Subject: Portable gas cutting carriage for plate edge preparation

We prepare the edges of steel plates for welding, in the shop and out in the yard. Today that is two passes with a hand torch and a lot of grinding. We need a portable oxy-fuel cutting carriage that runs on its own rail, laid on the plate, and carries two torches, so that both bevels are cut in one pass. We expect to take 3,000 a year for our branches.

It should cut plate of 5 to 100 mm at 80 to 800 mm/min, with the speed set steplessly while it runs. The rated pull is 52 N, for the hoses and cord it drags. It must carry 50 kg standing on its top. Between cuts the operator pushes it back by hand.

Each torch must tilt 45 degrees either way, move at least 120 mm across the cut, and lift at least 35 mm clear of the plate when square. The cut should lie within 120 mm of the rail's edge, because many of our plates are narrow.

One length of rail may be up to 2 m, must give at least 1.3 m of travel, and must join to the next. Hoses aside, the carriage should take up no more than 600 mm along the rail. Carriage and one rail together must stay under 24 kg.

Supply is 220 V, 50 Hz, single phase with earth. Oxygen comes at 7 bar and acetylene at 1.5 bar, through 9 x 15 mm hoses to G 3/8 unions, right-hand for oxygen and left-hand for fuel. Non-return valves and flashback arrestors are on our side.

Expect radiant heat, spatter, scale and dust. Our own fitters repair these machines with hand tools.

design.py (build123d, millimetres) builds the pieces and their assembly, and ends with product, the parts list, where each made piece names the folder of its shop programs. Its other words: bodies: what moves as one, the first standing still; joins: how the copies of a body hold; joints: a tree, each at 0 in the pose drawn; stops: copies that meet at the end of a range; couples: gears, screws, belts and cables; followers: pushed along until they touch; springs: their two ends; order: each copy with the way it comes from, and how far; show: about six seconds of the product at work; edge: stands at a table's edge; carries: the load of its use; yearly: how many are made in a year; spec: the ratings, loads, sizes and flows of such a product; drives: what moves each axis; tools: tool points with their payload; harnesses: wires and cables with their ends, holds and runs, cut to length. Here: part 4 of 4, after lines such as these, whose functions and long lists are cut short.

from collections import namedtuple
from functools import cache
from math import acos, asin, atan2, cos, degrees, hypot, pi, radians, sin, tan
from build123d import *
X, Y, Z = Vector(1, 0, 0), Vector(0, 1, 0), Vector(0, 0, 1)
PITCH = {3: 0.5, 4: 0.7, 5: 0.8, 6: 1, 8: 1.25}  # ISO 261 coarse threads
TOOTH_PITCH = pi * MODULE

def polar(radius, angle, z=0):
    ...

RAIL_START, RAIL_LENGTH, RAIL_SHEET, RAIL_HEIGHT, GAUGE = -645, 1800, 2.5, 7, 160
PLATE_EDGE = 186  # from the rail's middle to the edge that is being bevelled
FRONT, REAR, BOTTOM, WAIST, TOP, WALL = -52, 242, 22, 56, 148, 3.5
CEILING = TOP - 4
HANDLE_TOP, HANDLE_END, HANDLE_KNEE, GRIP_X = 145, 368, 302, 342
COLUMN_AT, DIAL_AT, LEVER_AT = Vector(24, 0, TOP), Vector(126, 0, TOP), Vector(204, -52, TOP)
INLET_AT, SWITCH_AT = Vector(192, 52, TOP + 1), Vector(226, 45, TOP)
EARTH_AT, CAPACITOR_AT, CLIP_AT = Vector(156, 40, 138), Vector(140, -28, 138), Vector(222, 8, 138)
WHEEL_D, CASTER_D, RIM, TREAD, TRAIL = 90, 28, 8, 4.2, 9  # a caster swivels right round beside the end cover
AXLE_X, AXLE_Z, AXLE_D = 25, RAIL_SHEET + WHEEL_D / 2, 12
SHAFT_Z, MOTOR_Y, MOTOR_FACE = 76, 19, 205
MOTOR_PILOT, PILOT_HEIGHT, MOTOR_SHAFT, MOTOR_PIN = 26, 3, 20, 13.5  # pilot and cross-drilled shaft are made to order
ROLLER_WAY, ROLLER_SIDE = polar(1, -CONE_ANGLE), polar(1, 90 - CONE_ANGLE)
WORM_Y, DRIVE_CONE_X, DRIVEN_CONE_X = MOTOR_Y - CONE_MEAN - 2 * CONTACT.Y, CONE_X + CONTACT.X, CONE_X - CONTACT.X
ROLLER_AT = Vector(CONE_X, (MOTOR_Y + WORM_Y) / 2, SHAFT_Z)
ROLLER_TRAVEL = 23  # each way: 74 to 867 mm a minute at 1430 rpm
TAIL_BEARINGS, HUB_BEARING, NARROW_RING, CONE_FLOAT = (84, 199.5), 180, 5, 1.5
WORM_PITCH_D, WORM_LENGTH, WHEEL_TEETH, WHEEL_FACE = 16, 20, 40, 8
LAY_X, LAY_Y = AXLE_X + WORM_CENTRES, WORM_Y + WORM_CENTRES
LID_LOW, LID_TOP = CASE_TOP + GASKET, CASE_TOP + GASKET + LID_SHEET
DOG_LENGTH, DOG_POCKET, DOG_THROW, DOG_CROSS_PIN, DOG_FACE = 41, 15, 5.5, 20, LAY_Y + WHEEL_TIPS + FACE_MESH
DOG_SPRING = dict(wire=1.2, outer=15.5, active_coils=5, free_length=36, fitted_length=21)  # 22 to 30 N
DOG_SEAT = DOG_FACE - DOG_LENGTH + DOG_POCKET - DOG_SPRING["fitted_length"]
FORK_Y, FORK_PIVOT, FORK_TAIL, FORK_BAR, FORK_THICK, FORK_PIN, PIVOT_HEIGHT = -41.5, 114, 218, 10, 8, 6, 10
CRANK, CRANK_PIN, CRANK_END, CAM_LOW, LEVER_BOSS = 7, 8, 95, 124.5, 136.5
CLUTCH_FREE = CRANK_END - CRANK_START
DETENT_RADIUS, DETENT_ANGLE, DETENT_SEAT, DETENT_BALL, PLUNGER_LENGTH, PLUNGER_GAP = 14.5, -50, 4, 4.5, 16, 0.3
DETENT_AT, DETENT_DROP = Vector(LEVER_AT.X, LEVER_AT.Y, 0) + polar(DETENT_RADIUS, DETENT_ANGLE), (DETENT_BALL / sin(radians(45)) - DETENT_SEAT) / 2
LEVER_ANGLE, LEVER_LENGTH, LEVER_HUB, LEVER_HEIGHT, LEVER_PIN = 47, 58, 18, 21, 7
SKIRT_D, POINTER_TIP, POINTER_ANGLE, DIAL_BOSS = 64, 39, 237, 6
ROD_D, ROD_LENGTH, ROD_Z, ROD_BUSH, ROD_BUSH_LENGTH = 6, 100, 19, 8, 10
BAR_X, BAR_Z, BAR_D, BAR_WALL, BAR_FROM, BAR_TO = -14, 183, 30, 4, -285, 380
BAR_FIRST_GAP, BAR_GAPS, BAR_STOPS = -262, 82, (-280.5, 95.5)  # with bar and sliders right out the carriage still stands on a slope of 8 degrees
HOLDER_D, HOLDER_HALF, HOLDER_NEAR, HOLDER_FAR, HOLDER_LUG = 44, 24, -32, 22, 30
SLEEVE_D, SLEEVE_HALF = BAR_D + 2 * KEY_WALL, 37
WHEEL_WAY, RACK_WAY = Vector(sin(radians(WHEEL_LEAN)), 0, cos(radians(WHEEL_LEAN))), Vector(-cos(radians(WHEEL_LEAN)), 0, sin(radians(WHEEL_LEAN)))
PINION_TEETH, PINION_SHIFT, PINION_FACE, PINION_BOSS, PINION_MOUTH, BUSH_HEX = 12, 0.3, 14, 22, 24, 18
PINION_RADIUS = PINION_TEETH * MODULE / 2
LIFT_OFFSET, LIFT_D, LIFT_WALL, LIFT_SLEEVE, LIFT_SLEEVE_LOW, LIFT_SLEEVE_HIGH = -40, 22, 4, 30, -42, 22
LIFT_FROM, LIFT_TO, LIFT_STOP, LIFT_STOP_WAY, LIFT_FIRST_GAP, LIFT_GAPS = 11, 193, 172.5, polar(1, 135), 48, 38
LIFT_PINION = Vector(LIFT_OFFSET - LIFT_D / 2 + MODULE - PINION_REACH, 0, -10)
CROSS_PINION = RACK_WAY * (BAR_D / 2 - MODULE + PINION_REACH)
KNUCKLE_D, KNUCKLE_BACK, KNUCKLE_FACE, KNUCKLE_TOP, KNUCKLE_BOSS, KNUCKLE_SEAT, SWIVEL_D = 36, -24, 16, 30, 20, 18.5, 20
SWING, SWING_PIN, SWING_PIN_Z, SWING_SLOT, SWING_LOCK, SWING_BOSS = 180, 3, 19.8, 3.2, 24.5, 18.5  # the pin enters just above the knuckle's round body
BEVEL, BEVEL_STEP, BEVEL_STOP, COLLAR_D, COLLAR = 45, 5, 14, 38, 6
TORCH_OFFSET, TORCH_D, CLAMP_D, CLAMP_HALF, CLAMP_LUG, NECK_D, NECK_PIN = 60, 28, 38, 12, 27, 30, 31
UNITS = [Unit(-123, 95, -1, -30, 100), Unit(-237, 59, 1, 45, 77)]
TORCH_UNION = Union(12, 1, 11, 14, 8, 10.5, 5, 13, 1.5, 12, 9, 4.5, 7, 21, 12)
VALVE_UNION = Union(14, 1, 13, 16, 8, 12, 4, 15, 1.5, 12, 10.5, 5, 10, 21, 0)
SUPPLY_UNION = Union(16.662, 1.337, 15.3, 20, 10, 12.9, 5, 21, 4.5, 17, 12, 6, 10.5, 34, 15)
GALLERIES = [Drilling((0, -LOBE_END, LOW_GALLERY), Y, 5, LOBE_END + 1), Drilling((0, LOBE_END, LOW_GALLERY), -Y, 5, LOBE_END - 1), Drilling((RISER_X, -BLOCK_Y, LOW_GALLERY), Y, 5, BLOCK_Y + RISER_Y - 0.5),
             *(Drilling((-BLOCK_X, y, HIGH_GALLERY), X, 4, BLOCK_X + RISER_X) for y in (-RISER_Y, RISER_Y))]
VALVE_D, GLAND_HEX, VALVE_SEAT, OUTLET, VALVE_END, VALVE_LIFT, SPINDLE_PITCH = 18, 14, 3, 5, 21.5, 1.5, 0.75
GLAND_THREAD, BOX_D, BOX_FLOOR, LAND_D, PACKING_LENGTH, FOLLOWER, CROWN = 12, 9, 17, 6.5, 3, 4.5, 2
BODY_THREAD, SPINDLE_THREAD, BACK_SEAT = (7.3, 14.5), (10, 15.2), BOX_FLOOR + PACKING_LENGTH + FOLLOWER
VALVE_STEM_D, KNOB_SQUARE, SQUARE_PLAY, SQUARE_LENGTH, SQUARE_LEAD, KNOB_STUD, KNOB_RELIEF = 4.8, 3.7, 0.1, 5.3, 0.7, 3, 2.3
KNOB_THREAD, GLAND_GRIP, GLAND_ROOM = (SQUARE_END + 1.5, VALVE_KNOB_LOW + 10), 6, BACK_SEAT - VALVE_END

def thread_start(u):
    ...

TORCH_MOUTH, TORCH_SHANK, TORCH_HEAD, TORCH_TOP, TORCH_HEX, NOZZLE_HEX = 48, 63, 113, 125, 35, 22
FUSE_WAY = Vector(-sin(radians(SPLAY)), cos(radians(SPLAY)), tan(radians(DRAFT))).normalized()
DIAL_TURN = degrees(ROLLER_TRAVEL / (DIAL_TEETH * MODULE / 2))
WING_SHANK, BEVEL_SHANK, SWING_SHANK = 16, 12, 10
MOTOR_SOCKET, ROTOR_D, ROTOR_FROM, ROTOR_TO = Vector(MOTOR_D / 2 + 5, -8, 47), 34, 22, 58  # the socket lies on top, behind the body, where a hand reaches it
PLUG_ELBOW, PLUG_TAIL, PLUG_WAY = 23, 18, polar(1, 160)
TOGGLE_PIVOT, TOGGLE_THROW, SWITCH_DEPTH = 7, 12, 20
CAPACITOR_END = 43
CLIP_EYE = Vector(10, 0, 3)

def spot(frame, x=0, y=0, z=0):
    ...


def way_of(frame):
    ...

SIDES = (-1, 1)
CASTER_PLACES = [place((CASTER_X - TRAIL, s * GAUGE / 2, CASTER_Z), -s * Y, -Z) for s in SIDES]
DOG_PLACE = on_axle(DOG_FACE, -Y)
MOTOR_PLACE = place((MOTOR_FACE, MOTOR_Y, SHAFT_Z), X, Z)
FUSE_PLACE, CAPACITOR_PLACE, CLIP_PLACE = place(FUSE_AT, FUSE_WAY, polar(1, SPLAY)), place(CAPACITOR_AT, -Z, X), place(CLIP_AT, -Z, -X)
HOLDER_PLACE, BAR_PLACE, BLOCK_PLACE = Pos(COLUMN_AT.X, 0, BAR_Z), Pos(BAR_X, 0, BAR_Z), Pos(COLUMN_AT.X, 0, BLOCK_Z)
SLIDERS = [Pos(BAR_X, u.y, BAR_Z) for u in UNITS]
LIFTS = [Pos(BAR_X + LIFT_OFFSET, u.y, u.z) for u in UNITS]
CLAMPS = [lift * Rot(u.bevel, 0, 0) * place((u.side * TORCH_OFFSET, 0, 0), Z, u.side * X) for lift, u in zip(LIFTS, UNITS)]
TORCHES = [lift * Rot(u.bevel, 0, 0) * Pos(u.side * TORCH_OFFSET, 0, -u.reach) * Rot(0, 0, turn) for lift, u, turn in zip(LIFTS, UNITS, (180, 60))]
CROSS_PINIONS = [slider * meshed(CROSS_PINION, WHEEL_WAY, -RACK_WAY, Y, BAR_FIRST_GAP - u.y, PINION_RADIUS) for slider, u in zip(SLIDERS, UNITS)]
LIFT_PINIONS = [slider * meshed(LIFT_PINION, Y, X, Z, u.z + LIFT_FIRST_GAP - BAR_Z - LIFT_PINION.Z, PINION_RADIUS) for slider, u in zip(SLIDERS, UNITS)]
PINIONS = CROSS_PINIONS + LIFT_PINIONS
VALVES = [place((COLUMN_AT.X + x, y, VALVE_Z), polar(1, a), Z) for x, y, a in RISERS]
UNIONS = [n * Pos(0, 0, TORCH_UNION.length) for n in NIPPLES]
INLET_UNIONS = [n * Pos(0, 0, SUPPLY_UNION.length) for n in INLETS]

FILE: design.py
# ================================================================ product
def copies(name, *numbers):
    return [f"{name}-{n}" for n in numbers]


def every(name, count):
    return copies(name, *range(1, count + 1))


def numbered(n, *names):
    return [f"{name}-{n}" for name in names]


def handed(name, n):
    """The copy at the nth union; the first of every three is the fuel's."""
    three, oxygen = divmod(n - 1, 3)
    return f"{name}-{2 * three + oxygen}" if oxygen else f"Fuel {name.lower()}-{three + 1}"


def made(material, finish, *names, **more):
    return {name: {"folder": name.lower().replace(" ", "_"), "material": material, "finish": finish, **more} for name in names}


def bought(what, *names, **more):
    return {name: {"bought": what, **more} for name in names}


def thread(male, d, pitch, start, end):
    return {"male": male, "d": d, "pitch": pitch, "from": start if isinstance(start, Vector) else Z * start, "to": end if isinstance(end, Vector) else Z * end}


def union_pieces(u, nipples, nuts):
    return {**made(BRASS, "brass", *nipples, threads=[thread(True, u.thread, u.pitch, thread_start(u), u.length)]), **made(BRASS, "brass", *nuts, threads=[thread(False, u.thread, u.pitch, -u.grip, 1.5)])}


def put(what, way=None, travel=0):
    return {"put": [what] if isinstance(what, str) else what, **({"from": way, "travel": travel} if travel else {})}


def group(name, *steps):
    return {"group": name, "steps": list(steps)}


def joint(name, kind, on, at, axis, **more):
    return {"name": name, "type": kind, "on": on, "moves": more.pop("moves", name), "at": at, "axis": axis, **more}


DIE_CAST, CHILL_CAST, FREE_STEEL, SHEET_STEEL, BRASS = "aluminium A380", "aluminium A356", "free-cutting steel 11SMnPb30", "steel DC01", "brass C360"
BODY_PAINT, DARK_STEEL = "#8f8a74 paint", "#4a3529 paint"
TWO, SIX = (1, 2), range(1, 7)
TORCH_PORTS, SUPPLIES = {1: (7, 8, 9), 2: (10, 11, 12)}, {1: "Oxygen", 2: "Fuel"}
PIECES = {
    **made("mild steel S235", DARK_STEEL, "Rail"),
    **made(DIE_CAST, BODY_PAINT, "Body", "End cover", "Lever seat"),
    **made(DIE_CAST, "aluminium", "Gear case", "Dial pointer", "Speed knob", "Clutch lever", "Cross handwheel", "Lift handwheel"),
    **made(CHILL_CAST, "aluminium", "Handle", "Bar holder", "Knuckle", "Torch holder"),
    **made(CHILL_CAST, "aluminium", "Slider", threads=[thread(False, 16, 1, at + way * PINION_MOUTH, at + way * (PINION_MOUTH - 12)) for at, way in ((CROSS_PINION, WHEEL_WAY), (LIFT_PINION, Y))]),
    **made("zinc", "chrome", "Valve knob"),
    **made(SHEET_STEEL, DARK_STEEL, "Heat shield", "Inner shield"),
    **made(SHEET_STEEL, "zinc steel", "Bottom plate", "Gear case lid"),
    **made("mild steel S235", "zinc steel", "Clutch fork"),
    **made(SHEET_STEEL, "blackened steel", "Caster fork"),
    **made("aluminium 5052-H32", "aluminium", "Dial ring", "Switch plate", "Legend plate"),
    **made("aluminium 6061-T6", "aluminium", "Column", "Bearing cup", "Seal sleeve", "Tail cup", "Tail cap", "Cone housing", "Roller fork"),
    **made("rubber NBR", "black rubber", "Lid gasket"),
    **made(FREE_STEEL, "zinc steel", "Shield spacer", "Front standoff", "Rear standoff", "Caster stem", "Caster pin", "Drive wheel", "Dial shaft", "Clutch crank", "Swivel pin"),
    **made(FREE_STEEL, "blackened steel", "Pivot bush", "Roller spacer", "Speed rack", "Guide post", "Rack pinion"),
    **made("cast iron", "blackened steel", "Caster wheel"),
    **made("steel C45", "blackened steel", "Axle", "Clutch dog"),
    **made("steel C45", "steel", "Worm shaft", "Worm layshaft"),
    **made("bearing steel 100Cr6", "steel", "Drive cone", "Driven cone", "Roller"),
    **made("phosphor bronze", "bronze", "Axle bush", "Layshaft worm wheel", "Axle worm wheel"),
    **made("spring steel", "blackened steel", "Cone spring", "Dog spring"),
    **made("mild steel S235", "brass", "Cross bar"),
    **made("mild steel S235", "nickel", "Lift bar"),
    **made("brass CW617N", "brass", "Distributor"),
    **made(BRASS, "brass", "Distributor foot", "Gallery plug", "Valve riser", "Hose tail", "Inlet tail", "Packing washer", "Dial bush", "Guide key"),
    **made(BRASS, "brass", "Pinion bush", threads=[thread(True, 16, 1, 14, 22)]),
    **made(BRASS, "brass", "Valve body", threads=[thread(True, GLAND_THREAD, 1, 14, VALVE_END), thread(False, 6, SPINDLE_PITCH, *BODY_THREAD)]),
    **made("stainless steel 303", "stainless steel", "Valve spindle", threads=[thread(True, 6, SPINDLE_PITCH, *SPINDLE_THREAD), thread(True, KNOB_STUD, PITCH[KNOB_STUD], *KNOB_THREAD)]),
    **made(BRASS, "brass", "Gland nut", threads=[thread(False, GLAND_THREAD, 1, -GLAND_GRIP, 1)]),
    **union_pieces(TORCH_UNION, ("Hose nipple", "Fuel hose nipple"), ("Union nut", "Fuel union nut")),  # the fuel pieces are threaded left-handed
    **union_pieces(VALVE_UNION, ("Valve stub", "Fuel valve stub"), ("Riser nut", "Fuel riser nut")),
    **union_pieces(SUPPLY_UNION, ("Oxygen inlet", "Fuel inlet"), ("Oxygen nut", "Fuel nut")),
    **made(BRASS, "brass", "Torch", threads=[thread(True, 18, 1, TORCH_MOUTH, 57)]),
    **made(BRASS, "nickel", "Nozzle nut", threads=[thread(False, 18, 1, 46, 57)]),
    **made("PTFE", "white plastic", "Valve packing"),
    **bought("ISO4762 M3x8", "Cup screw"), **bought("ISO4762 M3x10", "Rack screw"), **bought("ISO4762 M4x5", "Bar stop screw", "Lift stop screw"), **bought("ISO4762 M4x12", "Lid screw", "Hanger screw"),
    **bought("ISO4762 M5x8", "Keeper screw"), **bought("ISO4762 M5x12", "Foot screw"), **bought("ISO4762 M5x16", "Motor screw", "Column screw"), **bought("ISO4762 M6x12", "Caster lock screw", finish="brass"),
    **bought("ISO7380 M5x12", "Cover screw"), **bought("ISO7380 M6x10", "Stem screw"), **bought("ISO7380 M6x20", "Handle screw", finish="brass"),
    **bought("ISO7045 M3x8", "Seat screw", "Inlet screw"), **bought("ISO7045 M4x6", "Clip screw", "Earth screw"), **bought("ISO7045 M4x10", "Bottom screw", "Post screw"), **bought("ISO7045 M4x20", "Pivot screw"),
    **bought("ISO7045 M4x14", "Gib screw", "Ear screw", finish="brass"), **bought("ISO7045 M6x30", "Front shield screw"), **bought("ISO7045 M6x25", "Rear shield screw"),
    **bought("ISO4026 M5x8", "Dial set screw"), **bought("ISO10511 M4", "Pivot nut"), **bought("ISO4035 M6", "Caster lock nut", finish="brass"), **bought("ISO4035 M8", "Plunger nut"),
    **bought("ISO2338 3x8", "Swing pin"), **bought("ISO2338 3x10", "Lid dowel"), **bought("ISO2338 4x8", "Bevel stop pin"), **bought("ISO2338 4x20", "Roller pin", "Axle cross pin"),
    **bought("ISO2338 8x20", "Crank pin"), **bought("ISO2338 6x65", "Fork pin"),
    **bought("hardened and ground shaft 6 h6 x 100", "Guide rod", material="steel", finish="steel", grams=22),
    **bought("wrapped plain bush ISO 3547 6 x 8 x 10, PTFE lined", "Rod bush", material="steel", finish="bronze", grams=1.6),
    **bought("spring pin ISO 8752 3x18", "Cone pin", "Motor pin", "Worm wheel pin", "Lever pin", "Handwheel pin", material="spring steel", finish="blackened steel", grams=0.6),
    **bought("spring pin ISO 8752 4x20", "Wheel pin", material="spring steel", finish="blackened steel", grams=1.2),
    **bought("spring pin ISO 8752 4x30", "Neck pin", material="spring steel", finish="blackened steel", grams=1.8),
    **bought("DIN6799 6", "Caster clip"), **bought("DIN6799 10", "Axle clip"),
    **bought("DIN137 M8", "Drag washer"), **bought("DIN137 M10", "Dial wave washer"), **bought("ISO4032 M3", "Knob nut"), **bought("RIVET 6x10", "Shield rivet", finish=DARK_STEEL),
    **bought("BEARING 6900", "Bearing outer ring", "Bearing inner ring"), **bought("BEARING 688", "Foot bearing outer ring", "Foot bearing inner ring", "Tail bearing outer ring", "Tail bearing inner ring"),
    **bought("BEARING 624", "Roller bearing outer ring", "Roller bearing inner ring"), **bought("BEARING 6803", "Hub bearing outer ring", "Hub bearing inner ring"),
    **bought("thrust ball bearing F12-21M 12 x 21 x 5", "Caster bearing", material="bearing steel 100Cr6", finish="steel", grams=6),
    **bought("spring ball plunger M8x16, 36 to 60 N", "Ball plunger", material="steel", finish="blackened steel", grams=4, threads=[thread(True, 8, 1.25, 0, -PLUNGER_LENGTH)]),
    **bought("spring ball plunger M8x16, 36 to 60 N", "Plunger ball", material="bearing steel 100Cr6", finish="steel", grams=0.4),
    **bought("wing screw DIN 316 M6x16, brass", "Bar wing screw", "Slider wing screw", "Torch wing screw", material="brass", finish="brass", grams=13, threads=[thread(True, 6, 1, 0, -WING_SHANK)]),
    **bought("wing screw DIN 316 M6x12, brass", "Bevel wing screw", material="brass", finish="brass", grams=12, threads=[thread(True, 6, 1, 0, -BEVEL_SHANK)]),
    **bought("wing screw DIN 316 M5x10, brass", "Swing wing screw", material="brass", finish="brass", grams=7, threads=[thread(True, 5, 0.8, 0, -SWING_SHANK)]),
    **bought("wing screw DIN 316 M4x16, brass", "Lift wing screw", material="brass", finish="brass", grams=4.5, threads=[thread(True, 4, 0.7, 0, -WING_SHANK)]),
    **bought("ball-ended clamp lever M8x20", "Clamp lever", material="steel", finish="chrome", grams=48, threads=[thread(True, 8, 1.25, 0, -20)]),
    **bought("capacitor induction motor 220 V 9 W 1500 rpm with fan and 130 C thermal protector, 70 mm frame", "Motor stator", material="steel", finish="grey paint", grams=1050),
    **bought("capacitor induction motor 220 V 9 W 1500 rpm with fan and 130 C thermal protector, 70 mm frame", "Motor rotor", material="steel", finish="steel", grams=300),
    **bought("motor run capacitor CBB61 1 uF 450 V", "Capacitor", material="PBT-GF30 V0", finish="black plastic", grams=20),
    **bought("round 3-pin flanged inlet 250 V 10 A", "Power inlet", material="zinc", finish="nickel", grams=35),
    **bought("round 3-pin angled cable plug 250 V 10 A with cord grip and bend relief", "Power plug", material="zinc", finish="nickel", grams=35),
    **bought("toggle switch ON-OFF-ON 250 V 6 A", "Direction switch", material="bakelite", finish="nickel", grams=22, threads=[thread(True, 12, 1, CEILING - TOP, 9)]),
    **bought("toggle switch ON-OFF-ON 250 V 6 A", "Switch toggle", material="brass", finish="nickel", grams=3),
    **bought("panel fuse holder 5 x 20 with fuse T 0.5 A 250 V", "Fuse holder", material="bakelite", finish="black plastic", grams=8, threads=[thread(True, 12, 1, 0, -10)]),
    **bought("serrated lock washer DIN 6798 A 4.3", "Earth lock washer", material="steel", finish="zinc steel", grams=0.2),
    **bought("sealing disc DIN 470 22", "Cross bar cap", material="steel", finish="brass", grams=4.8), **bought("sealing disc DIN 470 14", "Lift bar cap", material="steel", finish="nickel", grams=2),
    **bought("P-clip 4 mm", "Cable clip", material="PA6", finish="white plastic", grams=1),
    **bought("panel nut M12 x 1", "Panel nut", material="brass", finish="nickel", grams=2, threads=[thread(False, 12, 1, 0, 2.5)]),
    **bought("tip-mixing cutting nozzle, acetylene, 1.6 mm", "Nozzle", material="copper", finish="copper", grams=58),
    **bought("crimp ferrule for 12 mm hose", "Hose ferrule", material="brass", finish="brass", grams=4),
    **bought("worm-drive hose clip DIN 3017 10-16", "Hose clip", material="stainless steel 304", finish="stainless steel", grams=8),
    # The length of each supply hose that lies on its tail
    **bought("oxygen hose ISO 3821 9 x 15", "Oxygen hose end", material="rubber EPDM", finish="green plastic", grams=3),
    **bought("acetylene hose ISO 3821 9 x 15", "Fuel hose end", material="rubber EPDM", finish="red plastic", grams=3),
}

# Off the rail, the casters swivel right round when their lock screws are slack; on it, its grooves keep them straight and they are part of the carriage
KNUCKLE_PARTS = ("Knuckle", "Swing pin", "Swing wing screw", "Bevel wing screw")
BODIES = {
    "rail": ["Rail-1"],

    "carriage": [*numbered(1, "Body", "End cover", "Handle", "Bottom plate", "Heat shield", "Inner shield", "Front standoff", "Rear standoff", "Front shield screw", "Rear shield screw", "Gear case", "Lid gasket",
                           "Gear case lid", "Foot bearing outer ring", "Seal sleeve", "Tail cup", "Tail cap", "Cone housing", "Cone spring", "Guide rod", "Pivot bush", "Pivot screw", "Pivot nut",
                           "Ball plunger", "Plunger nut", "Motor stator", "Dial ring", "Dial bush", "Dial wave washer", "Lever seat", "Legend plate", "Power inlet", "Power plug", "Switch plate",
                           "Direction switch", "Fuse holder", "Capacitor", "Cable clip", "Earth lock washer", "Earth screw", "Column", "Bar holder", "Clamp lever", "Keeper screw", "Foot screw", "Bar wing screw",
                           "Distributor foot", "Distributor", "Oxygen inlet", "Fuel inlet", "Oxygen nut", "Fuel nut", "Oxygen hose end", "Fuel hose end"), "Guide key-3", "Tail bearing outer ring-2",
                 *(handed(name, n) for name in ("Valve stub", "Riser nut", "Hose nipple", "Union nut") for n in SIX),
                 *(c for count, names in ((2, ("Cover screw", "Handle screw", "Caster stem", "Caster fork", "Caster bearing", "Stem screw", "Caster lock screw", "Caster lock nut", "Caster pin", "Caster clip", "Lid dowel", "Bearing cup",
                                               "Guide post", "Post screw", "Axle bush", "Seat screw", "Panel nut", "Clip screw", "Inlet tail", "Hose clip")),
                                          (3, ("Bearing outer ring", "Inlet screw", "Column screw")), (4, ("Bottom screw", "Hanger screw", "Motor screw")), (5, ("Gallery plug",)),
                                          (6, ("Shield spacer", "Shield rivet", "Lid screw", "Cup screw", "Valve riser", "Valve body", "Packing washer", "Valve packing", "Gland nut", "Hose tail", "Hose ferrule")))
                   for name in names for c in every(name, count))],
    "axle wheel": ["Axle worm wheel-1"],
    "axle": ["Axle-1", "Axle cross pin-1", "Dog spring-1", *every("Axle clip", 3), *every("Drive wheel", 2), *every("Wheel pin", 2)],
    "dog": ["Clutch dog-1"],
    "layshaft": ["Worm layshaft-1", "Layshaft worm wheel-1", "Worm wheel pin-1", "Foot bearing inner ring-1", "Bearing inner ring-3"],
    "worm shaft": [*numbered(1, "Worm shaft", "Cone pin", "Driven cone"), *every("Bearing inner ring", 2), "Tail bearing inner ring-2"],
    "roller": ["Roller-1", "Roller bearing outer ring-1"],
    "speed fork": [*numbered(1, "Roller fork", "Speed rack", "Roller pin", "Roller bearing inner ring"), *every("Rod bush", 2), *every("Rack screw", 2), *every("Roller spacer", 2)],
    "cone float": numbered(1, "Hub bearing outer ring", "Tail bearing outer ring"),
    "drive cone": numbered(1, "Drive cone", "Hub bearing inner ring", "Tail bearing inner ring"),
    "rotor": ["Motor rotor-1", "Motor pin-1"],
    "dial": [*numbered(1, "Dial shaft", "Dial pointer", "Speed knob"), *every("Dial set screw", 2)],
    "clutch": numbered(1, "Clutch crank", "Crank pin", "Clutch lever", "Lever pin"),
    "clutch fork": ["Clutch fork-1", "Fork pin-1"],
    "detent": ["Plunger ball-1"],
    "toggle": ["Switch toggle-1"],
    "bar": ["Cross bar-1", *every("Cross bar cap", 2), *every("Bar stop screw", 2)],
    **{f"caster {n}": [f"Caster wheel-{n}"] for n in TWO},
    **{f"cross feed {n}": [*numbered(n, "Slider", "Slider wing screw", "Ear screw", "Lift wing screw"), *copies("Guide key", n, n + 3), *copies("Gib screw", 2 * n - 1, 2 * n),
                           *copies("Pinion bush", n, n + 2), *copies("Drag washer", n, n + 2)] for n in TWO},
    **{f"cross wheel {n}": numbered(n, "Rack pinion", "Cross handwheel", "Handwheel pin") for n in TWO},
    **{f"lift wheel {n}": [f"Lift handwheel-{n}", *numbered(n + 2, "Rack pinion", "Handwheel pin")] for n in TWO},
    **{f"lift {n}": numbered(n, "Lift bar", "Lift bar cap", "Lift stop screw", *KNUCKLE_PARTS * (n == 1)) for n in TWO},
    "swing 2": numbered(2, *KNUCKLE_PARTS),
    **{f"bevel {n}": numbered(n, "Swivel pin", "Bevel stop pin", "Neck pin", "Torch holder", "Torch wing screw") for n in TWO},
    **{f"torch {n}": [*numbered(n, "Torch", "Nozzle", "Nozzle nut"),
                      *(c for m in TORCH_PORTS[n] for c in (handed("Hose nipple", m), handed("Union nut", m), *numbered(m, "Hose tail", "Hose ferrule")))] for n in TWO},
    **{f"valve {n}": numbered(n, "Valve spindle", "Valve knob", "Knob nut") for n in SIX},
}

# Solid pins, guide keys, seal sleeve, tail cup and tail cap go in with retaining compound. Gib, ear, stop, set, post, rack, hanger and bottom screws and the knob nuts get thread lock
JOINS = [
    *([a, b, "press"] for a, b in [
        *((c, "Gear case-1") for c in (*every("Axle bush", 2), *every("Lid dowel", 2))), *((c, "Worm shaft-1") for c in (*every("Bearing inner ring", 2), "Cone pin-1")),
        *((c, "Worm layshaft-1") for c in ("Bearing inner ring-3", "Foot bearing inner ring-1", "Worm wheel pin-1")), ("Worm wheel pin-1", "Layshaft worm wheel-1"),
        *((c, "Axle-1") for c in (*every("Wheel pin", 2), "Axle cross pin-1")), ("Fork pin-1", "Clutch fork-1"), ("Motor pin-1", "Motor rotor-1"),
        ("Hub bearing inner ring-1", "Drive cone-1"), ("Tail bearing inner ring-1", "Drive cone-1"), ("Tail bearing inner ring-2", "Driven cone-1"), ("Cone pin-1", "Driven cone-1"),
        *((c, "Roller fork-1") for c in (*every("Rod bush", 2), "Roller pin-1")), ("Roller bearing outer ring-1", "Roller-1"), ("Roller bearing inner ring-1", "Roller pin-1"),
        ("Crank pin-1", "Clutch crank-1"), ("Lever pin-1", "Clutch crank-1"), ("Lever pin-1", "Clutch lever-1"), ("Power plug-1", "Power inlet-1"),
        *((f"Handwheel pin-{n}", f"Rack pinion-{n}") for n in range(1, 5)), *((f"Handwheel pin-{n + 2}", f"Lift handwheel-{n}") for n in TWO),
        *(numbered(n, *pair) for n in TWO for pair in (("Wheel pin", "Drive wheel"), ("Handwheel pin", "Cross handwheel"), ("Bevel stop pin", "Swivel pin"), ("Swing pin", "Knuckle"),
                                                       ("Lift bar cap", "Lift bar"), ("Swivel pin", "Torch holder"), ("Neck pin", "Torch holder"))),
        *((c, "Cross bar-1") for c in every("Cross bar cap", 2))]),
    *([c, "Gear case-1", "glue"] for c in numbered(1, "Seal sleeve", "Tail cup", "Tail cap")),
    ["Guide key-3", "Bar holder-1", "glue"], *([f"Guide key-{k}", f"Slider-{n}", "glue"] for n in TWO for k in (n, n + 3)),
    ["Dial ring-1", "Body-1", "glue"], ["Bar holder-1", "Column-1", "clamp"], ["Bar holder-1", "Distributor foot-1", "clamp"],
    # Hard soldered by torch, with 45% silver filler at 700 C
    *([c, "Distributor-1", "solder"] for c in ("Distributor foot-1", "Oxygen inlet-1", "Fuel inlet-1", *every("Gallery plug", 5), *(handed("Valve stub", n) for n in SIX))),
    *([f"Valve body-{n}", other, "solder"] for n in SIX for other in (f"Valve riser-{n}", handed("Hose nipple", n))),
    *([handed("Hose nipple", m), f"Torch-{n}", "solder"] for n in TWO for m in TORCH_PORTS[n]),
    # A ferrule grips its tail through the hose
    *([*numbered(n, "Hose ferrule", "Hose tail"), "crimp"] for n in range(1, 13)),
    *(j for n, gas in SUPPLIES.items() for j in ([f"{gas} hose end-1", f"Inlet tail-{n}", "press"], [f"Hose clip-{n}", f"{gas} hose end-1", "clamp"])),
]

STOP_HEAD = 3.5
BAR_OUT, BAR_IN = HOLDER_FAR + STOP_HEAD - BAR_STOPS[1], 37.4
SLIDER_GAP = UNITS[0].y - UNITS[1].y - 2 * SLEEVE_HALF
FEED_IN = BAR_IN - BAR_OUT
FEEDS = [[-SLIDER_GAP, FEED_IN], [BAR_STOPS[0] + STOP_HEAD + SLEEVE_HALF - UNITS[1].y, FEED_IN - 10 + SLIDER_GAP]]
# A lift rises until its knuckle meets the sleeve; a square torch, drawn back but fully gripped, then clears the plate by 36.
LIFT_RANGES = [[BAR_Z + LIFT_SLEEVE_HIGH + STOP_HEAD - LIFT_STOP - u.z, BAR_Z + LIFT_SLEEVE_LOW - KNUCKLE_TOP - u.z] for u in UNITS]
BEVEL_RANGES = [[-BEVEL - u.bevel, BEVEL - u.bevel] for u in UNITS]
# A torch's range ends where its shank leaves the holder.
TORCH_RANGES = [[u.reach + CLAMP_HALF - TORCH_HEAD, u.reach + CLAMP_HALF - TORCH_SHANK - 1] for u in UNITS]
OVER_EDGE = [{"bar": BAR_OUT, "cross feed 1": -SLIDER_GAP}, {"bar": BAR_OUT}]  # where a tip may go below the plate's face
# For square cuts both torches lead, clear of their sliders, with their tips 6 above the plate.
STAND_OFF = 6
SQUARE_CUT = [{"torch 1": STAND_OFF + UNITS[0].reach - UNITS[0].z}, {"swing 2": -SWING, "lift 2": STAND_OFF + UNITS[1].reach - UNITS[1].z}]
VALVE_SHUT = -360 * VALVE_LIFT / SPINDLE_PITCH
JOINTS = [
    joint("travel", "slide", "rail", (AXLE_X, -GAUGE / 2, RAIL_SHEET), X, moves="carriage", range=[-620, 860], lifts_off=True),
    joint("axle", "hinge", "carriage", (AXLE_X, 0, AXLE_Z), Y),
    joint("axle wheel", "hinge", "carriage", (AXLE_X, LAY_Y, AXLE_Z), Y),
    joint("layshaft", "hinge", "carriage", (LAY_X, LAY_Y, SHAFT_Z), Z),
    joint("worm shaft", "hinge", "carriage", (LAY_X, WORM_Y, SHAFT_Z), X),
    joint("cone float", "slide", "carriage", (HUB_BEARING, MOTOR_Y, SHAFT_Z), X, range=[-CONE_FLOAT, CONE_FLOAT]),
    joint("drive cone", "hinge", "cone float", (DRIVE_CONE_X, MOTOR_Y, SHAFT_Z), X),
    joint("rotor", "hinge", "carriage", MOTOR_PLACE.position, X),
    joint("dial", "hinge", "carriage", DIAL_AT, Z, range=[-DIAL_TURN, DIAL_TURN], holds_by=["Dial wave washer-1", "Dial pointer-1"]),
    joint("speed fork", "slide", "carriage", ROLLER_AT + Z * ROD_Z, ROLLER_WAY, range=[-ROLLER_TRAVEL, ROLLER_TRAVEL]),
    joint("roller", "hinge", "speed fork", ROLLER_AT, ROLLER_WAY),
    joint("clutch", "hinge", "carriage", LEVER_AT, Z, range=[0, CLUTCH_FREE], holds_by=["Plunger ball-1", "Clutch crank-1"]),
    joint("detent", "slide", "carriage", DETENT_AT + Z * (CAM_LOW - DETENT_DROP), -Z, range=[0, DETENT_BALL / 2 - DETENT_DROP + 0.1]),
    joint("clutch fork", "hinge", "carriage", (FORK_PIVOT, FORK_Y, LID_TOP), Z, range=[0, 3.6]),
    joint("dog", "slide", "axle", DOG_PLACE.position, -Y, range=[0, DOG_THROW]),
    joint("toggle", "hinge", "carriage", SWITCH_AT + Z * TOGGLE_PIVOT, Y, range=[0, 2 * TOGGLE_THROW], holds_by=["Direction switch-1", "Switch toggle-1"]),
    *(joint(f"caster {n}", "hinge", "carriage", p.position, Y) for n, p in zip(TWO, CASTER_PLACES)),
    joint("bar", "slide", "carriage", BAR_PLACE.position, Y, range=[BAR_OUT, BAR_IN], holds_by=["Bar wing screw-1", "Cross bar-1"]),
    *(j for n, k in zip(TWO, (0, 1)) for j in (
        joint(f"cross feed {n}", "slide", "bar", SLIDERS[k].position, Y, range=FEEDS[k], after={"bar": BAR_OUT, **({"cross feed 1": FEED_IN - 10} if k else {})}, holds_by=[f"Slider-{n}", "Cross bar-1"]),
        joint(f"cross wheel {n}", "hinge", f"cross feed {n}", CROSS_PINIONS[k].position, WHEEL_WAY),
        joint(f"lift {n}", "slide", f"cross feed {n}", spot(SLIDERS[k], LIFT_OFFSET), Z, range=LIFT_RANGES[k], after={**OVER_EDGE[k], **({"swing 2": -SWING} if k else {})}, holds_by=[f"Slider-{n}", f"Lift bar-{n}"]),
        joint(f"lift wheel {n}", "hinge", f"cross feed {n}", LIFT_PINIONS[k].position, Y),
        joint(f"bevel {n}", "hinge", ("lift 1", "swing 2")[k], LIFTS[k].position, X, range=BEVEL_RANGES[k], after=SQUARE_CUT[k], holds_by=[f"Bevel wing screw-{n}", f"Swivel pin-{n}"]),
        joint(f"torch {n}", "slide", f"bevel {n}", CLAMPS[k].position, way_of(TORCHES[k]), range=TORCH_RANGES[k], after=OVER_EDGE[k], comes_out=True, holds_by=[f"Torch holder-{n}", f"Torch-{n}"]))),
    joint("swing 2", "hinge", "lift 2", spot(LIFTS[1], z=SWING_LOCK), Z, range=[-SWING, 0], holds_by=["Swing wing screw-2", "Lift bar-2"]),
    *(joint(f"valve {n}", "screw", "carriage", v.position, way_of(v), pitch=SPINDLE_PITCH, range=[VALVE_SHUT, 0]) for n, v in zip(SIX, VALVES)),
]
STOPS = [
    *(("dial", at, "Roller fork-1", f"Guide post-{n}") for n, at in zip(TWO, (DIAL_TURN, -DIAL_TURN))), *(("clutch", at, "Crank pin-1", "Gear case lid-1") for at in (0, CLUTCH_FREE)),
    ("bar", BAR_OUT, "Bar stop screw-2", "Bar holder-1"), ("bar", BAR_IN, "Knuckle-1", "Body-1"),
    ("cross feed 1", FEEDS[0][0], "Slider-1", "Slider-2"), ("cross feed 1", FEEDS[0][1], "Knuckle-1", "Body-1"),
    ("cross feed 2", FEEDS[1][0], "Slider-2", "Bar stop screw-1"), ("cross feed 2", FEEDS[1][1], "Slider-2", "Slider-1"),
    *((f"lift {n}", at, *numbered(n, name, "Slider")) for n in TWO for at, name in zip(LIFT_RANGES[n - 1], ("Lift stop screw", "Knuckle"))),
    *(("swing 2", at, "Swing pin-2", "Lift bar-2") for at in (-SWING, 0)),
    *((f"bevel {n}", at, *numbered(n, "Bevel stop pin", "Knuckle")) for n in TWO for at in BEVEL_RANGES[n - 1]),
    *((f"torch {n}", TORCH_RANGES[n - 1][0], *numbered(n, "Torch", "Torch holder")) for n in TWO),
    *((f"valve {n}", at, *numbered(n, "Valve spindle", name)) for n in SIX for at, name in ((VALVE_SHUT, "Valve body"), (0, "Gland nut"))),
]
COUPLES = [
    {"follows": "axle", "drive": "travel", "ratio": degrees(2 / WHEEL_D), "between": ["Drive wheel-1", "Rail-1"], "friction": True},
    *({"follows": f"caster {n}", "drive": "travel", "ratio": degrees(2 / CASTER_D), "between": [f"Caster wheel-{n}", "Rail-1"], "friction": True} for n in TWO),
    # The dog clutch, engaged; with the lever over, the axle runs free of its worm wheel
    {"follows": "axle wheel", "drive": "axle", "ratio": 1, "between": ["Axle worm wheel-1", "Clutch dog-1"]},
    {"follows": "layshaft", "drive": "axle wheel", "ratio": WHEEL_TEETH, "between": ["Worm layshaft-1", "Axle worm wheel-1"]},
    {"follows": "worm shaft", "drive": "layshaft", "ratio": -WHEEL_TEETH, "between": ["Worm shaft-1", "Layshaft worm wheel-1"]},
    # The cones at the dial's middle; the dial takes their ratio from 3.43 up to 3.43 down
    {"follows": "roller", "drive": "worm shaft", "between": ["Roller-1", "Driven cone-1"], "friction": True},
    {"follows": "drive cone", "drive": "roller", "between": ["Drive cone-1", "Roller-1"], "friction": True},
    {"follows": "rotor", "drive": "drive cone", "ratio": 1, "between": ["Motor pin-1", "Drive cone-1"]},
    {"follows": "speed fork", "drive": "dial", "ratio": -ROLLER_TRAVEL / DIAL_TURN, "between": ["Speed rack-1", "Dial shaft-1"]},
    *({"follows": f"cross wheel {n}", "drive": f"cross feed {n}", "ratio": -degrees(1 / PINION_RADIUS), "between": [f"Rack pinion-{n}", "Cross bar-1"]} for n in TWO),
    *({"follows": f"lift wheel {n}", "drive": f"lift {n}", "ratio": -degrees(1 / PINION_RADIUS), "between": [f"Rack pinion-{n + 2}", f"Lift bar-{n}"]} for n in TWO),
]


def bearing(name, n=1):
    return numbered(n, f"{name} outer ring", f"{name} inner ring")


def handwheel_steps(n, wheel):
    frame = PINIONS[n - 1]
    return [*(put(c, way_of(frame), 45) for c in (*numbered(n, "Rack pinion", "Pinion bush", "Drag washer"), wheel)), put(f"Handwheel pin-{n}", Plane(frame).x_dir, 20)]


def torch_unit_groups(n):
    side, up = UNITS[n - 1].side * X, way_of(TORCHES[n - 1])
    return [group(f"torch {n}", put(f"Torch-{n}"), put([handed("Hose nipple", m) for m in TORCH_PORTS[n]], up, 10), put(f"Nozzle-{n}", -up, 35), put(f"Nozzle nut-{n}", -up, 65)),
            group(f"holder {n}", put(f"Torch holder-{n}"), put(f"Swivel pin-{n}", -side, 20), put(f"Neck pin-{n}", up, 35), put(f"Bevel stop pin-{n}", -side, 50),
                  put(f"@torch {n}", up, 120), put(f"Torch wing screw-{n}", Plane(CLAMPS[n - 1]).y_dir, 25)),
            group(f"lift {n}", put(f"Knuckle-{n}"), put(f"Lift bar-{n}", Z, 20), put(f"Swing pin-{n}", side, 12), put(f"Swing wing screw-{n}", Z.cross(side), 15), put(f"Lift bar cap-{n}", Z, 5),
                  put(f"@holder {n}", side, 45), put(f"Bevel wing screw-{n}", -Z, 20)),
            group(f"torch unit {n}", put(f"Slider-{n}"), put(f"@lift {n}", -Z, 160), put(f"Guide key-{n + 3}", Y, 30),
                  put(f"Lift stop screw-{n}", LIFT_STOP_WAY, 10), put(numbered(n, "Ear screw", "Lift wing screw"), Y, 35),
                  *handwheel_steps(n + 2, f"Lift handwheel-{n}"))]


def hose_end(name, frame, *parts):
    return group(name, put(parts[0]), *(put(c, way_of(frame), 45) for c in parts[1:]))


ORDER = [
    group("dog", put("Clutch dog-1"), put("Dog spring-1", -Y, 20)),
    group("layshaft", put("Worm layshaft-1"), put("Layshaft worm wheel-1", Z, 50), put("Worm wheel pin-1", X, 25), put(bearing("Foot bearing"), -Z, 8), put(bearing("Bearing", 3), Z, 8)),
    group("worm shaft", put("Worm shaft-1"), put(bearing("Bearing"), -X, 8), put(bearing("Bearing", 2), X, 25)),
    group("driven cone", put("Driven cone-1"), put(bearing("Tail bearing", 2), X, 8)),
    group("drive cone", put("Drive cone-1"), put(bearing("Tail bearing"), -X, 8), put(bearing("Hub bearing"), X, 20)),
    group("roller", put("Roller-1"), put(bearing("Roller bearing"), ROLLER_WAY, 10), put("Roller spacer-1", -ROLLER_WAY, 5), put("Roller spacer-2", ROLLER_WAY, 5)),
    group("speed fork", put("Roller fork-1"), *(put(f"Rod bush-{n}", s * ROLLER_WAY, 12) for n, s in zip(TWO, SIDES)), put("@roller", -Z, 25), put("Roller pin-1", ROLLER_WAY, 35),
          put("Speed rack-1", Z, 10), put(every("Rack screw", 2), Z, 20), put("Guide rod-1", ROLLER_WAY, 75), *(put(f"Guide post-{n}", s * ROLLER_WAY, 10) for n, s in zip(TWO, SIDES))),
    group("clutch fork", put("Clutch fork-1"), put("Fork pin-1", -Z, 12)),
    group("lid", put("Gear case lid-1"), put("@speed fork", -Z, 10), put(every("Post screw", 2), Z, 12), put(["Ball plunger-1", "Plunger ball-1"], Z, 10), put("Plunger nut-1", Z, 12),
          put("@clutch fork", Z, 80), put("Pivot bush-1", Z, 25), put("Pivot screw-1", Z, 35), put("Pivot nut-1", -Z, 50)),
    group("drive", put("Gear case-1"), put("Axle bush-2", Y, 12), put(every("Lid dowel", 2), Z, 10),
          {"put": ["Tail cup-1"], "path": [X * 6, Z * 50]}, {"put": ["@driven cone"], "path": [-X * 6.5, Z * 65]},
          {"put": ["Seal sleeve-1"], "path": [-X * 18, Z * 55]}, put("Axle worm wheel-1", Z, 90), {"put": ["@dog"], "path": [-Y * 4, Z * 90]},
          put("Axle bush-1", -Y, 12), put("Axle-1", Y, 160), put("Axle cross pin-1", Z, 80),
          {**put("Axle clip-2", Z, 80), "aside": {"Axle worm wheel-1": Y * 4, "Clutch dog-1": -Y, "Dog spring-1": -Y}}, put(copies("Axle clip", 1, 3), Z, 80),
          # Each worm is led in beside its wheel, so that its bearing passes, then moved into mesh and screwed home.
          {"put": ["@layshaft"], "path": [Z * 2 * TOOTH_PITCH, X * 2.2, Z * 85], "lead": TOOTH_PITCH, "at": (LAY_X, LAY_Y, 0)},
          {"put": ["@worm shaft"], "path": [-X * 5 * TOOTH_PITCH, -Y * 4.5, -X * 50, Y * 4.5, -X * 60], "lead": TOOTH_PITCH, "at": (0, WORM_Y, SHAFT_Z)},
          put("Bearing cup-1", -X, 15), put(every("Cup screw", 3), -X, 12), put("Tail cap-1", X, 10), {"put": ["Cone pin-1"], "path": [Y * 21, Z * 45]}, put("@drive cone", X, 125), put("Cone housing-1", X, 30),
          put("Lid gasket-1", Z, 10), put("@lid", Z, 62), put(every("Lid screw", 6), Z, 20), put("Bearing cup-2", Z, 25), put(copies("Cup screw", 4, 5, 6), Z, 15),
          put("Drive wheel-1", -Y, 25), put("Drive wheel-2", Y, 25), put(every("Wheel pin", 2), Z, 30)),
    group("dial shaft", put("Dial shaft-1"), put("Dial bush-1", Z, 75)),
    group("earth", put("Earth screw-1"), put("Earth lock washer-1", Z, 8)),
    group("crank", put("Clutch crank-1"), put("Crank pin-1", -Z, 10)),
    group("motor", put(["Motor stator-1", "Motor rotor-1"]), put("Motor pin-1", Z, 45)),
    *(group(f"caster lock {n}", put(f"Caster lock screw-{n}"), put(f"Caster lock nut-{n}", -s * Y, 12)) for n, s in zip(TWO, SIDES)),
    *(group(f"caster {n}", put(f"Caster fork-{n}"), put(f"Caster stem-{n}", Z, 5), put(f"Stem screw-{n}", -Z, 55), put(f"Caster wheel-{n}", -Z, 45), put(f"Caster pin-{n}", s * Y, 28), put(f"Caster clip-{n}", -Z, 20),
            put(f"Caster bearing-{n}", Z, 45)) for n, s in zip(TWO, SIDES)),
    group("shield", put("Heat shield-1"), put(every("Shield spacer", 6), Y, 15), put("Inner shield-1", Y, 15), put(every("Shield rivet", 6), -Y, 15)),
    group("carriage", put("Body-1"), put("Column-1", Z, 10), put(every("Column screw", 3), -Z, 140), put("Dial ring-1", Z, 12), put("@dial shaft", -Z, 165), put("Dial wave washer-1", Z, 35),
          put("Dial pointer-1", Z, 40), put("Speed knob-1", Z, 20), put(every("Dial set screw", 2), polar(1, POINTER_ANGLE + 90), 15),
          put("Lever seat-1", Z, 30), put("Legend plate-1", Z, 10), put(every("Seat screw", 2), Z, 12), put("@crank", -Z, 150), put("Clutch lever-1", Z, 20), put("Lever pin-1", polar(1, LEVER_ANGLE - 90), 25),
          put("Power inlet-1", Z, 15), put(every("Inlet screw", 3), Z, 22), put("Switch plate-1", Z, 10), put(["Direction switch-1", "Switch toggle-1"], -Z, 155), put("Panel nut-1", Z, 30), put("Fuse holder-1", FUSE_WAY, 35),
          put("Panel nut-2", -FUSE_WAY, 30), put(["Capacitor-1", "Cable clip-1"], -Z, 125), put(every("Clip screw", 2), -Z, 125), put("@earth", -Z, 125),
          put("@drive", -Z, 120), put(every("Hanger screw", 4), -Z, 110), put("Cone spring-1", X, 120), put("@motor", X, 190), put(every("Motor screw", 4), X, 110),
          put("End cover-1", X, 80), put(every("Cover screw", 2), X, 20),
          put("Bottom plate-1", -Z, 25), put(every("Bottom screw", 4), -Z, 15), put("Handle-1", Z, 70), put(every("Handle screw", 2), Z, 80),
          *(step for n, s in zip(TWO, SIDES) for step in (put(f"@caster {n}", -Z, 75), put(f"@caster lock {n}", s * Y, 12))),
          put(["Front standoff-1", "Rear standoff-1"], -Y, 20), put("@shield", -Y, 20), put(["Front shield screw-1", "Rear shield screw-1"], -Y, 45)),
    *(g for n in TWO for g in torch_unit_groups(n)),
    *(group(f"riser {n}", put(f"Valve riser-{n}"), put(handed("Riser nut", n), Z, 32)) for n in SIX),
    *(group(f"valve {n}", put(f"Valve body-{n}"), put(f"@riser {n}", -Z, 8), put(handed("Hose nipple", n), Z, 8),
            *(put(c, way_of(v), 28) for c in numbered(n, "Valve spindle", "Valve packing", "Packing washer", "Gland nut", "Valve knob", "Knob nut"))) for n, v in zip(SIX, VALVES)),
    group("distributor", put("Distributor-1"), *(put(f"Gallery plug-{n}", -g.along, 16) for n, g in enumerate(GALLERIES, 1)), put("Distributor foot-1", -Z, 8), put(["Oxygen inlet-1", "Fuel inlet-1"], X, 8),
          put([handed("Valve stub", n) for n in SIX], Z, 8), *(put(f"@valve {n}", Z, 70) for n in (2, 3, 5, 6, 1, 4))),
    *(hose_end(f"hose end {n}", u, f"Hose tail-{n}", handed("Union nut", n), f"Hose ferrule-{n}") for n, u in enumerate(UNIONS, 1)),
    *(hose_end(f"supply end {n}", INLET_UNIONS[n - 1], f"Inlet tail-{n}", f"{gas} nut-1", f"{gas} hose end-1", f"Hose clip-{n}") for n, gas in SUPPLIES.items()),
    group("arm", put("Bar holder-1"), put("Cross bar-1", Y, 330), put("Guide key-3", -Z, 12), put("Bar wing screw-1", Z, 20), put("Bar stop screw-2", -WHEEL_WAY, 10),
          *(put(f"Cross bar cap-{n}", s * Y, 5) for n, s in zip(TWO, SIDES))),
    put("Rail-1"), put("@carriage", Z, 20), put("@arm", Z, 40), put("Keeper screw-1", Y, 12),
    *(step for n in TWO for step in (put(f"@torch unit {n}", -Y, 220), put(f"Guide key-{n}", -Z, 12), put(copies("Gib screw", 2 * n - 1, 2 * n), WHEEL_WAY, 20), put(f"Slider wing screw-{n}", WHEEL_WAY, 20),
                                     *handwheel_steps(n, f"Cross handwheel-{n}"))),
    put("Bar stop screw-1", -WHEEL_WAY, 8), put("@distributor", Z, 25), put("Foot screw-1", Y, 15), put("Clamp lever-1", Y, 25),
    *(put(f"@hose end {n}", way_of(u), 15) for n, u in enumerate(UNIONS, 1)), *(put(f"@supply end {n}", X, 15) for n in TWO), put("Power plug-1", Z, 12),
]


def end(on, by, at, out, **more):
    return {"on": on, "by": by, "at": at, "out": out, **more}


def fitting(on, union, u):
    return end(on, "fitting", spot(union, z=u.tail), way_of(union))


def open_end(y):
    x, z = SUPPLY_END
    return {"by": "open", "body": "carriage", "at": (x, y, z), "out": -Z}


def hose(colour, d, start, finish):
    return {"kind": f"{colour} rubber hose", "d": d, "from": start, "to": finish}


# The six torch hoses arch over to one tie, and go on from it in two bundles of three.
TIE_AT, TIE_WAY, TIE_LENGTH, ARCH_TOP = Vector(12, -120, 378), Vector(-0.1, -1, -0.2).normalized(), 20, 386
ARCH_LENGTHS, BUNDLE_LENGTHS, FAN = (200, 174, 178, 119, 143, 147), (66, 572, 432), 44
BUNDLE_WAYS = [[], [(-39, -272, 289), (-82, -290, 243), (-136, -280, 201), (-191, -250, 174), (-236, -195, 174), (-242, -135, 194), (-217, -80, 215), (-170, -45, 228), (-125, -50, 205)],
               [(20, -235, 356), (20, -320, 312), (16, -375, 258), (10, -375, 200)]]
LOOP_AT, LOOP_WAY = (-3, -182, 332), (-0.2, -0.25, -0.95)
GASES = {"fuel": "red", "preheat": "black", "cutting": "black"}
LINES = [(n, f"{gas} {k}", k, colour) for k in TWO for n, (gas, colour) in enumerate(GASES.items(), 3 * k - 2)]
TORCH_HOSES = {
    "name": "Torch hoses",
    "ends": {f"{line} {side}": fitting(f"Hose tail-{m}", UNIONS[m - 1], TORCH_UNION) for n, line, _, _ in LINES for side, m in (("valve", n), ("port", n + 6))},
    "holds": {"tie": {"at": TIE_AT, "along": TIE_WAY}, "fork": {"at": TIE_AT + TIE_WAY * TIE_LENGTH, "along": TIE_WAY}, "loop": {"at": LOOP_AT, "along": LOOP_WAY},
              **{f"foot {k}": {"at": spot(t, z=TORCH_TOP + TORCH_UNION.length + TORCH_UNION.tail + FAN), "along": way_of(t)} for k, t in zip(TWO, TORCHES)}},
    "runs": [*([f"{line} valve", ARCH_LENGTHS[n - 1], (v.X, v.Y - 60, ARCH_TOP), "tie"] for n, line, _, _ in LINES for v in [UNIONS[n - 1].position]), {"via": ["tie", TIE_LENGTH, "fork"], "cover": "white ties"},
             *({"via": [a, length, *way, b], **({"cover": "ties"} if a == "fork" else {})} for (a, b), length, way in zip((("fork", "loop"), ("loop", "foot 1"), ("fork", "foot 2")), BUNDLE_LENGTHS, BUNDLE_WAYS)),
             *([f"foot {k}", FAN + 2, f"{line} port"] for _, line, k, _ in LINES)],
    "cables": [hose(colour, TORCH_UNION.hose, f"{line} valve", f"{line} port") for _, line, _, colour in LINES],
}
SUPPLY_WAY, SUPPLY_END, SUPPLY_Y = [(262, 193), (340, 184), (406, 186), (454, 199), (515, 234), (573, 295), (609, 367)], (621, 459), 20
CORD_LOOP = [(145, 72, 175), (128, 85, 195), (150, 80, 212), (205, 45, 210)]
WIRE = "AWG22 {} silicone 600 V"
# Supply: one rail, 220 V 50 Hz from the cord, 0.15 A running and 0.3 A starting, fused T 0.5 A in the live core.
# The fuse guards the wires; the protector in the winding cuts a stalled motor off.
# The ON-OFF-ON switch feeds one winding of the motor directly and the other through the capacitor; its middle position is the stop.
# Neutral goes to the windings' common end, earth to a screw of its own in the body. There is no brake, encoder, sensor or board.
HARNESSES = [
    {"name": "Motor circuit", "after": "@earth",
     "ends": {"inlet": end("Power inlet-1", "solder", INLET_AT - Z * 11, -Z, pins={pin: INLET_AT + polar(4.5, a, -11) for pin, a in (("L", 60), ("N", 300), ("PE", 180))}),
              "fuse": end("Fuse holder-1", "solder", spot(FUSE_PLACE, 5, 0, -22), X, pins={pin: spot(FUSE_PLACE, 5, 0, z) for pin, z in (("1", -27), ("2", -17))}),
              "switch": end("Direction switch-1", "solder", SWITCH_AT - Z * SWITCH_DEPTH, -Z, row=Y, pitch=7),
              "capacitor": end("Capacitor-1", "lead", spot(CAPACITOR_PLACE, CAPACITOR_END, -4, -1), X, row=Y, pitch=5),
              "motor": end("Motor stator-1", "Mini-Fit 1x3", spot(MOTOR_PLACE, *MOTOR_SOCKET), -Y, row=X, after="@motor"),
              "earth": end("Earth screw-1", "ring M4", EARTH_AT, X, row=-Z)},
     "holds": {"clip": {"by": "Cable clip-1", "at": spot(CLIP_PLACE, *CLIP_EYE), "along": Y}, "branch": {"at": (211, 27, 128), "along": Y}},
     "runs": [{"via": ["motor", 75, (246, 2, 116), (228, -5, 121), (215, -6, 131), "clip"], "cover": "sleeve"}, ["clip", 22, "branch", 42, (222, 42, 114), "switch"], ["capacitor", 55, (204, -16, 139), "clip"],
              ["branch", 45, (200, 46, 123), "inlet"], ["branch", 125, (190, 47, 120), (150, 51, 124), "fuse"], ["inlet", 42, (182, 44, 126), "earth"]],
     "wires": [["L", "inlet.L", "fuse.1", WIRE.format("brown"), 0.3], ["L fused", "fuse.2", "switch.2", WIRE.format("brown"), 0.3], ["N", "inlet.N", "motor.1", WIRE.format("blue"), 0.3],
               ["U", "switch.1", "motor.2", WIRE.format("red"), 0.3], ["V", "switch.3", "motor.3", WIRE.format("white"), 0.3],
               ["U", "switch.1", "capacitor.1", WIRE.format("red"), 0.15], ["V", "switch.3", "capacitor.2", WIRE.format("white"), 0.15], ["PE", "inlet.PE", "earth.1", "0.75 mm2 green-yellow"]]},
    {"name": "Supply lines",
     "ends": {"plug": end("Power inlet-1", "M17 3", INLET_AT + Z * PLUG_ELBOW + PLUG_WAY * PLUG_TAIL, Z, exit=PLUG_WAY, drawn="Power plug-1"), "mains": open_end(SUPPLY_Y - 19), "oxygen line": open_end(SUPPLY_Y - 8), "fuel line": open_end(SUPPLY_Y + 9),
              **{gas: fitting(f"Inlet tail-{n}", u, SUPPLY_UNION) for n, gas, u in zip(TWO, ("oxygen", "fuel"), INLET_UNIONS)}},
     "holds": {name: {"at": (x, SUPPLY_Y, z), "along": along} for name, (x, z), along in (("near", SUPPLY_WAY[0], (1, 0, -0.15)), ("far", SUPPLY_WAY[-1], (0.3, 0, 1)))},
     "runs": [["plug", 225, *CORD_LOOP, "near"], ["oxygen", 176, "near"], ["fuel", 170, "near"], {"via": ["near", 443, *((x, SUPPLY_Y, z) for x, z in SUPPLY_WAY[1:-1]), "far"], "cover": "white ties"},
              *(["far", 95, line] for line in ("mains", "oxygen line", "fuel line"))],
     "cables": [{"kind": "3x0.75 rubber cable", "d": 6.5, "from": "plug", "to": "mains", "cores": [["L", "1", "1", "brown", 0.3], ["N", "2", "2", "blue", 0.3], ["PE", "3", "3", "green-yellow", 0]]},
                hose("red", SUPPLY_UNION.hose, "fuel", "fuel line"), hose("green", SUPPLY_UNION.hose, "oxygen", "oxygen line")]},
    TORCH_HOSES,
]

RAISED, SQUARED = {**SQUARE_CUT[0], **SQUARE_CUT[1]}, {f"bevel {n}": -u.bevel for n, u in zip(TWO, UNITS)}
LIFTED = {f"lift {n}": top for n, (_, top) in zip(TWO, LIFT_RANGES)}
IDLE = {"bar": BAR_OUT, "cross feed 1": 40, "cross feed 2": 60, "lift 1": LIFT_RANGES[0][1], "toggle": TOGGLE_THROW, **{f"valve {n}": VALVE_SHUT for n in SIX}}
SETTINGS = [IDLE, {"cross feed 2": 0, "lift 1": 0}, RAISED, SQUARED, LIFTED, {"lift 1": 0, **RAISED, **dict.fromkeys(SQUARED, 0)}, dict.fromkeys(RAISED, 0), {**dict.fromkeys(IDLE, 0), "dial": -60}]
SHOW = [*({"move": move, "seconds": 0.5} for move in SETTINGS), {"move": {"travel": -600}, "seconds": 3, "steady": True}]
OXYGEN_BAR, FUEL_BAR = 7, 1.5
SPEC = {
    "grams": 21300,
    "volts": 220, "watts": 24, "hot": {"Nozzle-1": 250, "Nozzle-2": 250},  # the motor's draw and the nozzles' heat are estimates
    "mates": [["Oxygen inlet-1", "G3/8"], ["Fuel inlet-1", "G3/8"]],
    "work": [{"drive": "dial", "by": "hand", "out": "speed fork", "travel": 2 * ROLLER_TRAVEL, "newtons": 20}, {"drive": "clutch", "by": "hand", "out": "dog", "travel": 4, "newtons": 10}],
    "loads": [{"on": "Handle-1", "newtons": 160, "way": Z, "at": (GRIP_X + 12, 0, HANDLE_TOP - 4)}, {"in": "Distributor-1", "bar": OXYGEN_BAR}],
    "flows": [{"of": gas, "bar": bar, "in": spot(INLET_UNIONS[inlet], z=SUPPLY_UNION.tail - 1), "out": spot(UNIONS[n - 1], z=TORCH_UNION.tail - 1), "bore": 2,
               "open": {f"valve {n}": 0}, "shut": {f"valve {k}": VALVE_SHUT for k in SIX}} for gas, bar, inlet, n in (("oxygen", OXYGEN_BAR, 0, 3), ("acetylene", FUEL_BAR, 1, 4))],
}

product = {
    "name": "Rail-guided oxy-fuel cutting carriage",
    "yearly": 3000,
    "pieces": PIECES,
    "bodies": BODIES,
    "joins": JOINS,
    "joints": JOINTS,
    "stops": [{"joint": name, "at": at, "between": [a, b]} for name, at, a, b in STOPS],
    "couples": COUPLES,
    "followers": [{"joint": "clutch fork", "between": ["Clutch fork-1", "Crank pin-1"], "toward": -1}, {"joint": "dog", "between": ["Clutch dog-1", "Fork pin-1"], "toward": -1},
                  {"joint": "detent", "between": ["Plunger ball-1", "Clutch crank-1"], "toward": -1}, {"joint": "cone float", "between": ["Drive cone-1", "Roller-1"], "toward": -1}],
    "springs": [{"copy": "Dog spring-1", "from": ["axle", (AXLE_X, DOG_SEAT, AXLE_Z)], "to": ["dog", (AXLE_X, DOG_SEAT + DOG_SPRING["fitted_length"], AXLE_Z)]},
                {"copy": "Cone spring-1", "from": ["cone float", (HUB_BEARING + NARROW_RING, MOTOR_Y, SHAFT_Z)], "to": ["carriage", (MOTOR_FACE - PILOT_HEIGHT, MOTOR_Y, SHAFT_Z)]}],
    # At top speed the 9 W motor brings 16.5 N mm to the worm shaft; 52 N of pull takes 10.8 through both worms, the bearings about 3. The cones slip at 20 to 26.
    # The wheels grip for 52 N with a load on the carriage; unladen, they skid at about 47 N.
    "drives": [{"joint": "travel", "by": ["Motor stator-1", "Motor rotor-1"], "rated": 52, "peak": 90, "speed": 13.3}],
    "tools": [*({"on": f"Nozzle-{n}", "at": t.position, "payload_kg": 0} for n, t in zip(TWO, TORCHES)), {"on": "Body-1", "at": (70, 0, TOP), "payload_kg": 50}],
    "harnesses": HARNESSES,
    "order": ORDER,
    "show": SHOW,
    "carries": [{"on": ["Body-1"], "newtons": 490}],
    "edge": [0, -1, PLATE_EDGE],
    "spec": SPEC,
}
